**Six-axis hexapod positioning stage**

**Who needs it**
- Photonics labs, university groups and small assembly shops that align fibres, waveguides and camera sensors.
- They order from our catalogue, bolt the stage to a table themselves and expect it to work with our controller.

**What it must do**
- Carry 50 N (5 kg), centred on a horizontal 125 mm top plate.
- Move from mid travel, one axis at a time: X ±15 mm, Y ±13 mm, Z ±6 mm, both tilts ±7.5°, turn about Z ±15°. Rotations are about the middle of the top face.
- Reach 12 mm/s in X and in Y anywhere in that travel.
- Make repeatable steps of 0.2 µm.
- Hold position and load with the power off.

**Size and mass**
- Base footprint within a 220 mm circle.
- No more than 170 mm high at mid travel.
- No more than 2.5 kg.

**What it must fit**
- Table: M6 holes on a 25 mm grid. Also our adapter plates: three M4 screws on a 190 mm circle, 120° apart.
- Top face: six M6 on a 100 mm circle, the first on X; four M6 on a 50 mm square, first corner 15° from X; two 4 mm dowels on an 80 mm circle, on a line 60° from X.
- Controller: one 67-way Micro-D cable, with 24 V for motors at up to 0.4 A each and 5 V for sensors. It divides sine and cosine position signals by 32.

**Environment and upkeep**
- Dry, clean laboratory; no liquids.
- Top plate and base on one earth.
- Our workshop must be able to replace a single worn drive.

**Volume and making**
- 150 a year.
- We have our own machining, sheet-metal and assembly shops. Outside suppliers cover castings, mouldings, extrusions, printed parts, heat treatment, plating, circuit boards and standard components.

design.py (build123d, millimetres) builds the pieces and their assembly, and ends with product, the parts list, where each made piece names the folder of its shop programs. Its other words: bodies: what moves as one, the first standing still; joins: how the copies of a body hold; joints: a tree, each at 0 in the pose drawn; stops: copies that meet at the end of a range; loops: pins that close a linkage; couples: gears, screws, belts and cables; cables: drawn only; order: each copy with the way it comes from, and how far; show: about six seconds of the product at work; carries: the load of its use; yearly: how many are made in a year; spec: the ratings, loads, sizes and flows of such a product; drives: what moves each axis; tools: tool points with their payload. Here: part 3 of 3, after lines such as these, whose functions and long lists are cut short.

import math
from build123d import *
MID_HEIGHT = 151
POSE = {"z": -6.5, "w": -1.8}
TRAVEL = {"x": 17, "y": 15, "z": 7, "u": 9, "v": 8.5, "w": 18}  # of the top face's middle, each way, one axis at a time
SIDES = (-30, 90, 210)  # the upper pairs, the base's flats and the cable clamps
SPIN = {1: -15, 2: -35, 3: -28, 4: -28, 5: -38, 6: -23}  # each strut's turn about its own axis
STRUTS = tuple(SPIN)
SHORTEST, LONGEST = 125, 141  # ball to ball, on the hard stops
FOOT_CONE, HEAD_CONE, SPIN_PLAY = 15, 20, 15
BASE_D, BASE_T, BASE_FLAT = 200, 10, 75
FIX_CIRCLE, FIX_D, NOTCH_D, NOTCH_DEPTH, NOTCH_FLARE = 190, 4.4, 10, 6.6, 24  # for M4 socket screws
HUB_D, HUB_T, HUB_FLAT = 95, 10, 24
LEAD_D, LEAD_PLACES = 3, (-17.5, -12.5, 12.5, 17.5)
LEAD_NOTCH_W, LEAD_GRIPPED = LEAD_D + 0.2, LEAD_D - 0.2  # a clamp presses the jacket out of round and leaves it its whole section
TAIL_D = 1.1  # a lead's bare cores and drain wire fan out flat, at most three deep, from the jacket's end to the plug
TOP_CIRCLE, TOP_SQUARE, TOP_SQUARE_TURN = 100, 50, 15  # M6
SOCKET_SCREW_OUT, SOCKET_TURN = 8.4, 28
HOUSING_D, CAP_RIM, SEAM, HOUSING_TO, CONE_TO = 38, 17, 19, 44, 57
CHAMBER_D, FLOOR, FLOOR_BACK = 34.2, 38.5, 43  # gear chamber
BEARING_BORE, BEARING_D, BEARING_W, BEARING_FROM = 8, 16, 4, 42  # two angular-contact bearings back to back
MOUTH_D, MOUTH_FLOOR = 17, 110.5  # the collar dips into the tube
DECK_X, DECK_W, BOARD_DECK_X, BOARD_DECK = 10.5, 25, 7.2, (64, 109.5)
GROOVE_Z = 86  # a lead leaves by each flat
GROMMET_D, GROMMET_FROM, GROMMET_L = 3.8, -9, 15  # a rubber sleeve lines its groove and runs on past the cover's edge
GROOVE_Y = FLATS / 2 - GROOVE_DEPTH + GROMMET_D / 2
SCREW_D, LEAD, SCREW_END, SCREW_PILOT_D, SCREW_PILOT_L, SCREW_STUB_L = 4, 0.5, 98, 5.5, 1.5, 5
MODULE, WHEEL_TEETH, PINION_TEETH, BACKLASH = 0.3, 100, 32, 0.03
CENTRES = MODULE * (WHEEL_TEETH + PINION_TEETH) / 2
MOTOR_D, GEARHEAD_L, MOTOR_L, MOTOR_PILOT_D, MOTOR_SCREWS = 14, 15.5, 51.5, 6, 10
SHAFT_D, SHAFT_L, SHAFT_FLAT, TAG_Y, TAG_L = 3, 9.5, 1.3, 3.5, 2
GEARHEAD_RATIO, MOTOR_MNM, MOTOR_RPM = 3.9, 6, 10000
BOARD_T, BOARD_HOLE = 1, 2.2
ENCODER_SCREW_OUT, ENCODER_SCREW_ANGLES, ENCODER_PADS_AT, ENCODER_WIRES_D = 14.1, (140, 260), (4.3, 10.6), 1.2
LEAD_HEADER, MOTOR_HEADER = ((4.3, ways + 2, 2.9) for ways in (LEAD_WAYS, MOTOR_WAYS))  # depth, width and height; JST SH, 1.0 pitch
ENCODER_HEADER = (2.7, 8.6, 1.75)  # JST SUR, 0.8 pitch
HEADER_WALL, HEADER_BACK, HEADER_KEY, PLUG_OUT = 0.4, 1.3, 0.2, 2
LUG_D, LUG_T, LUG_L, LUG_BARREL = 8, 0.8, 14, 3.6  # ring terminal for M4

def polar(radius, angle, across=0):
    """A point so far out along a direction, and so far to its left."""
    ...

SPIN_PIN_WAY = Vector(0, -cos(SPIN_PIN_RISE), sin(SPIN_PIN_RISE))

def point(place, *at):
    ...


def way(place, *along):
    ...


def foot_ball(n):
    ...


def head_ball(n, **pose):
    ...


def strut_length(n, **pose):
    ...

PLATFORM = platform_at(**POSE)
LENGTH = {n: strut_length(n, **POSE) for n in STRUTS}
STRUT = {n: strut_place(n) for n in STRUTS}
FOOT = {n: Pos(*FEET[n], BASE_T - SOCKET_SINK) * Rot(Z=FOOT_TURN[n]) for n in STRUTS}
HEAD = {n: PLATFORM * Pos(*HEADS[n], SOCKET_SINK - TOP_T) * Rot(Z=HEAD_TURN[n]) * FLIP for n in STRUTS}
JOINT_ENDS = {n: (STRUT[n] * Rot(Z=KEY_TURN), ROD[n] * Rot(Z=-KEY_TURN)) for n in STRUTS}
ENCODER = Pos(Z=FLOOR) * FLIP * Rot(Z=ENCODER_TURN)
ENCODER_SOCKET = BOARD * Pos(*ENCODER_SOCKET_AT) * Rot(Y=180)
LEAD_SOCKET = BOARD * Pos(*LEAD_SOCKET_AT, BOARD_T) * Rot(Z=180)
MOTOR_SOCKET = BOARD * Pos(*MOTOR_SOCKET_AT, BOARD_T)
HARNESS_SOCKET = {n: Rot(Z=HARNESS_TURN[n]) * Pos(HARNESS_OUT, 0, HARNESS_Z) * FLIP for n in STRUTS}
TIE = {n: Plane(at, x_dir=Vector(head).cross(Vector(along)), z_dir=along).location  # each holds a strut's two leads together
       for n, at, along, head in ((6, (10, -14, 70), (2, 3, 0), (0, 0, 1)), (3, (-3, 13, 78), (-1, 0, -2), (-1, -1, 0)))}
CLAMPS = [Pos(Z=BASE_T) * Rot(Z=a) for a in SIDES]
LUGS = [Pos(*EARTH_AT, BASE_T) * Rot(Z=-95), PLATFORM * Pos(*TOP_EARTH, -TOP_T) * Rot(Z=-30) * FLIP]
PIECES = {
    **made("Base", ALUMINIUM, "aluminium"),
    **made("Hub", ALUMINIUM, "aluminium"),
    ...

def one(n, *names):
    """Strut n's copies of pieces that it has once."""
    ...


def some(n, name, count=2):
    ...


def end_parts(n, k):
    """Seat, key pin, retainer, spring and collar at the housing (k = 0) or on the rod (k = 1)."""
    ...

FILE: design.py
def bodies():
    found = {"base": ["Base-1"],
             "platform": ["Top plate-1", "Earth lug-2", "Earth screw-2", *some(1, "Top cap", 3), *some(1, "Top socket", 3), *some(1, "Head screw", 6), *some(1, "Head dowel", 6)]}
    for n in STRUTS:
        found["platform"] += [*one(n, "Head ball", "Head pin"), some(n, "Stem")[1], some(n, "Stem nut")[1]]
        found[f"strut {n}"] = [
            *one(n, "Strut body", "End cap", "Motor cover", "Rear bush", "Front bush", "Lock ring", "Motor bracket", "Gearmotor", "Encoder board", "Strut board"),
            *[f"{kind} {half}-{n}" for kind in PLUGS for half in ("socket", "plug")], *end_parts(n, 0), *some(n, "Cover screw", 4), *some(n, "Vane sensor", 3),
            *[c for name in ("Bearing outer ring", "Bracket screw", "Motor screw", "Encoder screw", "Board spacer", "Board screw", "Lead grommet") for c in some(n, name)]]
        found[f"rod {n}"] = one(n, "Rod", "Lead screw", "Guide block", "Guide screw", "Guide spring") + some(n, "Guide pad") + end_parts(n, 1)
        found[f"nut {n}"] = one(n, "Drive nut", "Take-up nut", "Take-up spring", "Spring sleeve", "Wheel key", "Wheel", "Ring nut", "Encoder disc") + some(n, "Bearing inner ring")
        found[f"pinion {n}"] = one(n, "Motor shaft", "Pinion", "Set screw")
    return found


PLUGS = ("Lead", "Motor", "Encoder")
LOCKED = [("Lead screw", "Rod"), ("Ring nut", "Drive nut"), ("Spring sleeve", "Drive nut"), ("Lock ring", "Strut body"), ("Set screw", "Pinion")]  # by threadlocker


def joins(n):
    stems, seats, keys = (some(n, name) for name in ("Stem", "Seat", "Key pin"))
    balls, pins = one(n, "Foot ball", "Head ball"), one(n, "Spin pin", "Head pin")
    return [*[[*pair, "glue"] for pair in (*zip(stems, balls), *zip(pins, balls), *zip(pins, stems))],  # the pin carries pull and torque; the adhesive fills the play
            *[[*pair, "press"] for pair in (*zip(seats, one(n, "End cap", "Rod")), *zip(keys, seats))],
            [*one(n, "Rear bush", "Strut body"), "press"], [*one(n, "Front bush", "Strut body"), "press"],
            [*one(n, "Encoder disc", "Wheel"), "glue"], *[[*one(n, *pair), "glue"] for pair in LOCKED],
            *[[part, f"Strut board-{n}", "solder"] for part in some(n, "Vane sensor", 3) + [f"{kind} socket-{n}" for kind in PLUGS]], [f"Harness socket-{n}", "Base board-1", "solder"],
            *[[*one(n, f"{kind} plug", f"{kind} socket"), "press"] for kind in (*PLUGS, "Harness")]]  # the plugs hold by their contacts' friction and pull out by hand


def lower_and_upper(n):
    return (f"strut {n}", f"rod {n}")[:: 1 if n % 2 else -1]


def rising(n):
    return (head_ball(n, **POSE) - foot_ball(n)).normalized()


def joints(n):
    lower, upper = lower_and_upper(n)
    axis = way(STRUT[n], 0, 0, 1)
    off_centre = (SPIN[n] + SOCKET_TURN) * (1 if n % 2 else -1)
    return [{"name": f"foot {n}", "type": "ball", "on": "base", "moves": lower, "at": foot_ball(n), "axis": rising(n),
             "range": {"tilt": [-FOOT_CONE, FOOT_CONE], "lean": [-FOOT_CONE, FOOT_CONE], "turn": [-SPIN_PLAY - off_centre, SPIN_PLAY - off_centre]}},
            {"name": f"length {n}", "type": "slide", "on": lower, "moves": upper, "at": point(STRUT[n], 0, 0, MOUTH_FLOOR), "axis": rising(n), "range": [SHORTEST - LENGTH[n], LONGEST - LENGTH[n]],
             "after": {f"length {k}": strut_length(k) - LENGTH[k] for k in STRUTS if k != n}},
            {"name": f"nut {n}", "type": "hinge", "on": f"strut {n}", "moves": f"nut {n}", "at": point(STRUT[n], 0, 0, BEARING_FROM + BEARING_W), "axis": axis},
            {"name": f"motor {n}", "type": "hinge", "on": f"strut {n}", "moves": f"pinion {n}", "at": point(STRUT[n], CENTRES, 0, FLOOR), "axis": axis}]


def put(copies, along=None, travel=20):
    return {"put": [copies] if isinstance(copies, str) else copies, **({"from": along, "travel": travel} if along else {})}


def group(title, *steps):
    return {"group": title, "steps": list(steps)}


def plug_in(copy, socket, header, away):
    return {"put": [copy], "path": [way(socket, header[0] - HEADER_BACK + 0.5, 0, 0), away * 20]}


def swing(place, to):
    """The turn about their common origin that brings one place to another."""
    pairs = [(way(place, *v), way(to, *v)) for v in ((1, 0, 0), (0, 1, 0), (0, 0, 1))]
    axis = sum((a.cross(b) for a, b in pairs), Vector())
    return {"at": to.position, "axis": axis.normalized(), "angle": math.degrees(math.atan2(axis.length, sum(a.dot(b) for a, b in pairs) - 1))}

def seat_steps(n, k, carrier):
    """The seat is pressed into the loose cap or rod, on a ring anvil under its cone or flange: no press force passes through the screw or a bearing.
    Its pin is clocked to the rod's notch, or to a mark that the cap was given while screwed home on its bare body."""
    seat, key, *_ = end_parts(n, k)
    end = JOINT_ENDS[n][k]
    return [group(f"{carrier} seat {n}", put(seat), put(key, way(end, 1, 0, 0))),
            group(f"{carrier} with seat {n}", put(f"{carrier}-{n}"), put(f"@{carrier} seat {n}", way(end, 0, 0, -1)))]


def joint_steps(n, k):
    """Ball and stem are bonded and pinned in a fixture, and cleaned. The stud goes into its retainer from behind, and spring and collar go over its tail."""
    low, end = k != n % 2, JOINT_ENDS[n][k]
    *_, retainer, spring, collar = end_parts(n, k)
    name, pin, socket = ("Foot", "Spin pin", FOOT[n]) if low else ("Head", "Head pin", HEAD[n])
    out, tail = way(end, 0, 0, -1), way(socket, 0, 0, -1)
    return [group(f"{name} stud {n}", put(some(n, "Stem")[not low]), put(f"{name} ball-{n}", -tail), put(f"{pin}-{n}", way(socket, *SPIN_PIN_WAY))),
            group(f"{name} cage {n}", put(retainer), {**put(f"@{name} stud {n}", -out, 25), "turn": swing(socket, end * Rot(Z=90))}),
            put(f"@{name} cage {n}", out), put(spring, out, 25), {"put": [collar], "path": [out * 8.5, out * 18 + (tail - out * tail.dot(out)) * 7]}]


def strut_steps(n):
    x, y, z = (way(STRUT[n], *v) for v in ((1, 0, 0), (0, 1, 0), (0, 0, 1)))
    name = lambda piece: f"{piece}-{n}"
    inner, outer, pads, grommets = (some(n, piece) for piece in ("Bearing inner ring", "Bearing outer ring", "Guide pad", "Lead grommet"))
    screws = some(n, "Cover screw", 4)
    return [
        *seat_steps(n, 0, "End cap"), *seat_steps(n, 1, "Rod"),
        group(f"spindle {n}", put(name("Drive nut")), put([inner[1], outer[1]], -z, 30), put([inner[0], outer[0]], -z, 30), put(name("Wheel key"), x),
              put(name("Take-up nut"), z), put(name("Lead screw"), z, 45), put(name("Take-up spring"), z), put(name("Spring sleeve"), z, 25)),
        group(f"guide {n}", put(name("Guide block")), put(pads[0], -y), put(name("Guide spring"), y), put(pads[1], y)),
        group(f"board {n}", put(name("Strut board")), put(one(n, "Lead socket", "Motor socket"), x), put([name("Encoder socket"), *some(n, "Vane sensor", 3)], -x)),
        group(f"drive {n}", put(one(n, "Gearmotor", "Motor shaft")), put(name("Motor bracket"), -z), put(some(n, "Motor screw"), -z), put(name("Pinion"), -z), put(name("Set screw"), x)),
        group(f"coded wheel {n}", put(name("Wheel")), put(name("Encoder disc"), z)),
        put(name("Strut body")), put(name("Rear bush"), z, 45), put(name("Front bush"), z), put(f"@spindle {n}", -z, 60), put(name("Lock ring"), -z, 30),
        put(f"@Rod with seat {n}", z, 65), put(f"@guide {n}", x), put(name("Guide screw"), x), put(name("Encoder board"), -z, 30), put(some(n, "Encoder screw"), -z, 30),
        put(some(n, "Board spacer"), x), put(f"@board {n}", x), put(some(n, "Board screw"), x), plug_in(name("Encoder plug"), STRUT[n] * ENCODER_SOCKET, ENCODER_HEADER, y),
        put(f"@drive {n}", x), put(some(n, "Bracket screw"), -z, 30),
        # Phasing: a test lead counts from the origin's edge to the index, and the wheel is moved on a keyway until that is 120 to 240 degrees.
        put(f"@coded wheel {n}", -z, 30), put(name("Ring nut"), -z), put(f"@End cap with seat {n}", -z),
        *joint_steps(n, 0), *joint_steps(n, 1),
        plug_in(name("Lead plug"), STRUT[n] * LEAD_SOCKET, LEAD_HEADER, x), plug_in(name("Motor plug"), STRUT[n] * MOTOR_SOCKET, MOTOR_HEADER, x),
        put(grommets[0], -y), put(grommets[1], y), put(name("Motor cover"), x, 40), put(screws[:2], -y), put(screws[2:], y)]


def order():
    up, down, rear = Vector(0, 0, 1), Vector(0, 0, -1), Vector(0, 1, 0)
    steps = [put("Base-1"), group("hub", put("Hub-1"), put(some(1, "Hub dowel"), down)), put("@hub", up), put(some(1, "Hub screw", 3), down),
             group("harness", put("Base board-1"), put(some(1, "Harness socket", 6), down), put("Base connector-1", rear)),
             put(some(1, "Harness spacer", 3), down), put("@harness", down), put(some(1, "Harness screw", 3), down), put(some(1, "Jackpost"), rear),
             put(some(1, "Base socket", 6), up), put(some(1, "Foot screw", 12), down)]
    # Each leg brings its two leads, ready made and tested; their plug drops through the base and goes in from beneath.
    # A three-armed fixture on the hub's middle thread holds the legs, and then the top sockets, until the plate is screwed down.
    # The dowels are pressed into the loose plate, to a depth gauge, and slide into the sockets: nothing is pressed on the standing stage.
    for n in STRUTS[1::2] + STRUTS[::2]:
        steps += [group(f"leg {n}", *strut_steps(n)), {"put": [f"@leg {n}"], "path": [up * 10.5, [*polar(120, SIDES[(n - 1) // 2]), 0]]}, put(some(n, "Stem nut")[0], down),
                  plug_in(f"Harness plug-{n}", HARNESS_SOCKET[n], LEAD_HEADER, down)]
    for k, place in enumerate(CLAMPS, 1):
        steps += [put(f"Cable clamp-{k}", way(place, 1, 0, 0.03), 30), put(some(k, "Clamp screw"), way(place, 1, 0, 0), 35)]
    return steps + [{"put": some(1, "Cable tie"), "in_place": "tied"}, put("Earth lug-1", up), put("Earth screw-1", up),
                    put(some(1, "Top socket", 3), up), put([some(n, "Stem nut")[1] for n in STRUTS], up),
                    group("top", put("Top plate-1"), put(some(1, "Head dowel", 6), up), put("Earth lug-2", down), put("Earth screw-2", down)), put("@top", up, 30), put(some(1, "Head screw", 6), up),
                    put("Bottom cover-1", down), put(some(1, "Bottom screw", 4), down), put(some(1, "Top cap", 3), up)]


# Each lead, by strut and side: its clamp, its notch there, and the slack loop on the way, where it may pass through its strut's tie.
TIED = None
LOOPS = {
    (1, -1): (0, 1, [(9, -37, 93), (10, -26, 87), (13, -18, 67), (18, -18, 44)]),
    (1, 1): (0, 0, [(20, -17, 84), (21, -11, 69), (18, -28, 44)]),
    (2, -1): (1, 1, [(39, 21, 54), (25, 21, 56), (11, 22, 46)]),
    (2, 1): (1, 0, [(40, 6, 51), (23, 13, 56), (16, 23, 44)]),
    (3, -1): (1, 3, [(22, 20, 93), (6, 14, 90), TIED, (-10, 18, 61), (-16, 24, 40)]),
    (3, 1): (1, 2, [(14, 23, 87), TIED, (-7, 15, 61), (-11, 22, 42)]),
    (4, -1): (2, 1, [(-39, 22, 55), (-26, 14, 75), (-10, 4, 78), (-5, -2, 64), (-26, -4, 40)]),
    (4, 1): (2, 0, [(-28, 31, 48), (-17, 14, 62), (-19, 2, 59), (-26, -1, 44)]),
    (5, -1): (2, 3, [(-24, 5, 92), (-4, -2, 92), (-1, -10, 80), (-12, -17, 63), (-15, -28, 42)]),
    (5, 1): (2, 2, [(-30, -7, 92), (-12, -10, 95), (-5, -17, 86), (-16, -26, 65), (-18, -22, 42)]),
    (6, -1): (0, 3, [(1, -45, 54), (6, -28, 64), TIED, (26, 0, 56)]),
    (6, 1): (0, 2, [(-12, -38, 53), (-3, -27, 65), TIED, (21, -2, 54)]),
}
EARTH_LOOP = [(-8, 2, 117), (-14, -3, 85), (-13, -10, 58), (0, -13, 38), (16, -15, 28), (37, -25, 23), (49, -25, 16)]
TAIL_AT = {-1: -3, 1: 5.5}  # across the plug: the signal lead's ways, and the motor lead's


def on(body, place, at, along):
    return [body, point(place, *at), way(place, *along).normalized()]


def slack(first, places, last, tied=None):
    """A free length of cable between two held points."""
    if TIED in places:
        k = places.index(TIED)
        return slack(first, places[:k], tied) + slack(tied, places[k + 1:], last)[1:]
    path = [first[1], *map(Vector, places), last[1]]
    return [first, *[["base", b, ((b - a).normalized() + (c - b).normalized()).normalized()] for a, b, c in zip(path, path[1:], path[2:])], last]


def wire_exit(header, across=0.0):
    return (header[0] / 2 + PLUG_OUT, across, header[2] / 2)


def lead(n, side):
    """The jacketed length, from the strut's groove to beneath its clamp, and the bare tail to the plug at each end."""
    clamp, notch, places = LOOPS[n, side]
    inside = lambda at, along: on(f"strut {n}", STRUT[n], at, along)
    below = lambda z: on("base", Location(), (*polar(HUB_FLAT + LEAD_GRIPPED / 2, SIDES[clamp], LEAD_PLACES[notch]), z), (0, 0, -1))
    groove = lambda x: inside((x, side * GROOVE_Y, GROOVE_Z), (-1, 0, 0))
    tied = on("base", TIE[n], (side * LEAD_D / 2, 0, 0), (0, 0, 1)) if n in TIE else None
    jacket = [groove(BOARD_DECK_X), *slack(groove(GROMMET_FROM), places, below(BASE_T + HUB_T + 1), tied), below(BASE_T)]
    upper = [on(f"strut {n}", STRUT[n] * LEAD_SOCKET, wire_exit(LEAD_HEADER, TAIL_AT[side]), (1, 0, 0.3)), inside((15, side * 6.6, GROOVE_Z + 7.5), (-0.1, side * 0.2, -1)), jacket[0]]
    lower = [jacket[-1], on("base", HARNESS_SOCKET[n], wire_exit(LEAD_HEADER, TAIL_AT[side]), (-1, 0, 0))]
    return [{"d": d, "finish": "black rubber", "through": path} for d, path in ((TAIL_D, upper), (LEAD_D, jacket), (TAIL_D, lower))]


def inner_wiring(n):
    body, place = f"strut {n}", STRUT[n]
    over_deck, tags, trench = DECK_X + 0.8, FLOOR + MOTOR_L + TAG_L, FLOOR - 1.2
    encoder = {"d": ENCODER_WIRES_D, "finish": "grey plastic", "through": [  # seven wires, soldered and potted on the encoder board and bonded to the housing's floor
        on(body, place * ENCODER, (*ENCODER_PADS_AT, BOARD_T + ENCODER_WIRES_D / 2), (1, 0, 0)), on(body, place, (2.7, -12.2, FLOOR - 1.6), (1, -0.1, 0)),
        on(body, place, (7, -7.8, trench), (0, 1, 0)), on(body, place, (over_deck, -0.4, trench), (0, 1, 0)), on(body, place, (over_deck, 3.4, trench + 3.8), (0, 0, 1)),
        on(body, place, (over_deck, 1, CONE_TO + 2), (0, -0.15, 1)), on(body, place * ENCODER_SOCKET, wire_exit(ENCODER_HEADER), (-1, 0, 0))]}
    return [encoder] + [{"d": 0.8, "finish": finish, "through": [
        on(body, place, (CENTRES, side * TAG_Y, tags), (0, 0, 1)), on(body, place, (CENTRES, side * 3, tags + 5), (0, 0, 1)), on(body, place, (CENTRES - 3.1, side * 1.5, tags + 8.3), (-1, 0, 0)),
        on(body, place * MOTOR_SOCKET, wire_exit(MOTOR_HEADER, -side * 0.5), (-1, 0, 0))]} for side, finish in ((1, "red plastic"), (-1, "black plastic"))]


def earth_wire():
    barrel = (LUG_L, 0, LUG_BARREL / 2 + 0.1)
    return {"d": 2, "finish": "#5a9a32 plastic", "through": slack(on("platform", LUGS[1], barrel, (1, 0, 0)), EARTH_LOOP, on("base", LUGS[0], barrel, (-1, 0, 0)))}


def move(seconds, **pose):
    return {"move": {f"length {n}": round(strut_length(n, **pose) - LENGTH[n], 2) for n in STRUTS}, "seconds": seconds}


# Drive: 6 mN m x 3.9 x 3.125 at 85% gives 62 mN m at the nut, and 91 at the 0.4 A limit. With the take-up's 35 N, the guide and the bearings,
# 30 N of thrust takes 38 mN m at the greased thread's friction of 0.15 and 49 at 0.2; 60 N takes 51 and 65. The payload asks 20 N in the middle
# of the plate and 38 N over its bolt circle. 10000 rpm at the motor is 6.8 mm/s, which 14 mm/s in x asks at the end of its travel.
# The thread's 2.5 degrees lock it: no brake. Blocked at the current limit a strut gives 152 N, which its joints bear without a set:
# 250 MPa in the retainer's lip (yield 350) and 400 MPa at the stem's root at 33 degrees of lean (yield 750).
STRUT_SPEED = MOTOR_RPM / GEARHEAD_RATIO * PINION_TEETH / WHEEL_TEETH * LEAD / 60
RATED_THRUST, PEAK_THRUST = 30, 60

product = {
    "name": "Six-axis hexapod positioning stage",
    "yearly": 150,
    "pieces": PIECES,
    "bodies": bodies(),
    "joins": [*[j for n in STRUTS for j in joins(n)], *[[c, "Top plate-1", "glue"] for c in some(1, "Top cap", 3)], *[[c, "Hub-1", "press"] for c in some(1, "Hub dowel")],
              *[[c, "Top plate-1", "press"] for c in some(1, "Head dowel", 6)], ["Base connector-1", "Base board-1", "solder"]],
    "joints": [*[j for n in STRUTS for j in joints(n)],
               {"name": "head 3", "type": "ball", "on": "rod 3", "moves": "platform", "at": head_ball(3, **POSE), "axis": rising(3), "range": [-HEAD_CONE, HEAD_CONE]}],
    "loops": [{"type": "ball", "between": [lower_and_upper(n)[1], "platform"], "at": head_ball(n, **POSE), "axis": rising(n)} for n in STRUTS if n != 3],
    "stops": [{"joint": f"length {n}", "at": end - LENGTH[n], "between": one(n, "Guide block", "Strut body")} for n in STRUTS for end in (SHORTEST, LONGEST)],
    # The motor drives the pinion, the wheel the nut, and the nut the rod; the chain is listed backward from the strut's length
    "couples": [c for n in STRUTS for c in (
        *[{"follows": f"nut {n}", "drive": f"length {n}", "ratio": -360 / LEAD, "between": one(n, half, "Lead screw")} for half in ("Drive nut", "Take-up nut")],
        {"follows": f"motor {n}", "drive": f"nut {n}", "ratio": -WHEEL_TEETH / PINION_TEETH, "between": one(n, "Pinion", "Wheel")})],
    "drives": [{"joint": f"length {n}", "by": one(n, "Gearmotor", "Motor shaft"), "rated": RATED_THRUST, "peak": PEAK_THRUST, "speed": round(STRUT_SPEED, 1), "brake": False} for n in STRUTS],
    "tools": [{"on": "Top plate-1", "at": PLATFORM.position, "payload_kg": 5}],
    "carries": [{"on": ["Top plate-1"], "newtons": 50}],
    # Rails, all from the controller through the 67-way base connector (ten ways for each strut, three for 5 V, four for 0 V; the motors lie
    # at its two ends, behind the 0 V ways), the base board and a strut's 14-way harness plug:
    #   24 V PWM, an H-bridge for each motor, 0.28 A rated and limited to 0.4 A: motor lead (one twisted pair of 0.08 mm2 under a braid, 3 mm),
    #     ways 13 and 14 of the lead plug (1 A), strut board, motor plug, the motor's red and black wires.
    #   5 V, 70 mA a strut: signal lead (five twisted pairs of 0.4 mm cores, 2.2 laid up, 2.4 over their one braid, 3 over the jacket), ways 1 and 10,
    #     strut board with its three vane sensors and their buffer, encoder plug, encoder board.
    #   Sine and cosine (1 V, two pairs), index, origin and the two limits go back by the signal lead, on ways 2 to 9. A dark sensor or a broken wire reads as tripped.
    #   Screens: each braid has a way of its own at both ends, 11 and 12, between the signals and the motor, and carries no return current. The boards' plated
    #     holes and brass spacers join them to the strut's body, on seats and threads left bare, and to the base; cover and motor are screwed to the body.
    #   Earth: the connector's shell, which takes the outer cable's screen, is screwed to the base, and the green wire bonds the top plate across the ceramic balls.
    # Homing: each strut runs to the origin sensor's edge and takes its length from the next index pulse. The wheel's keyway puts that pulse 0.17 to 0.33 mm on,
    # further from either end of the turn than half the sensor's slit. The controller stores the count, and reports an error if it changes by 0.1 mm.
    # There are no brakes or fans. The stop button, a limit, overcurrent or a following error shuts all six bridges in the controller; 5 V stays on.
    "cables": [*[length for n, side in LOOPS for length in lead(n, side)], *[wire for n in STRUTS for wire in inner_wiring(n)], earth_wire()],
    "order": order(),
    "show": [move(0.6), *[move(0.4, **{axis: side * far}) for axis, far in TRAVEL.items() for side in (1, -1)], move(0.6, **POSE)],
    "spec": {"grams": 2200, "volts": 24, "size": [None, None, MID_HEIGHT + POSE["z"]], "mates": [["Base-1", f"PCD {FIX_CIRCLE}"], ["Top plate-1", f"PCD {TOP_CIRCLE}"], ["Top plate-1", "M6"]]},
}
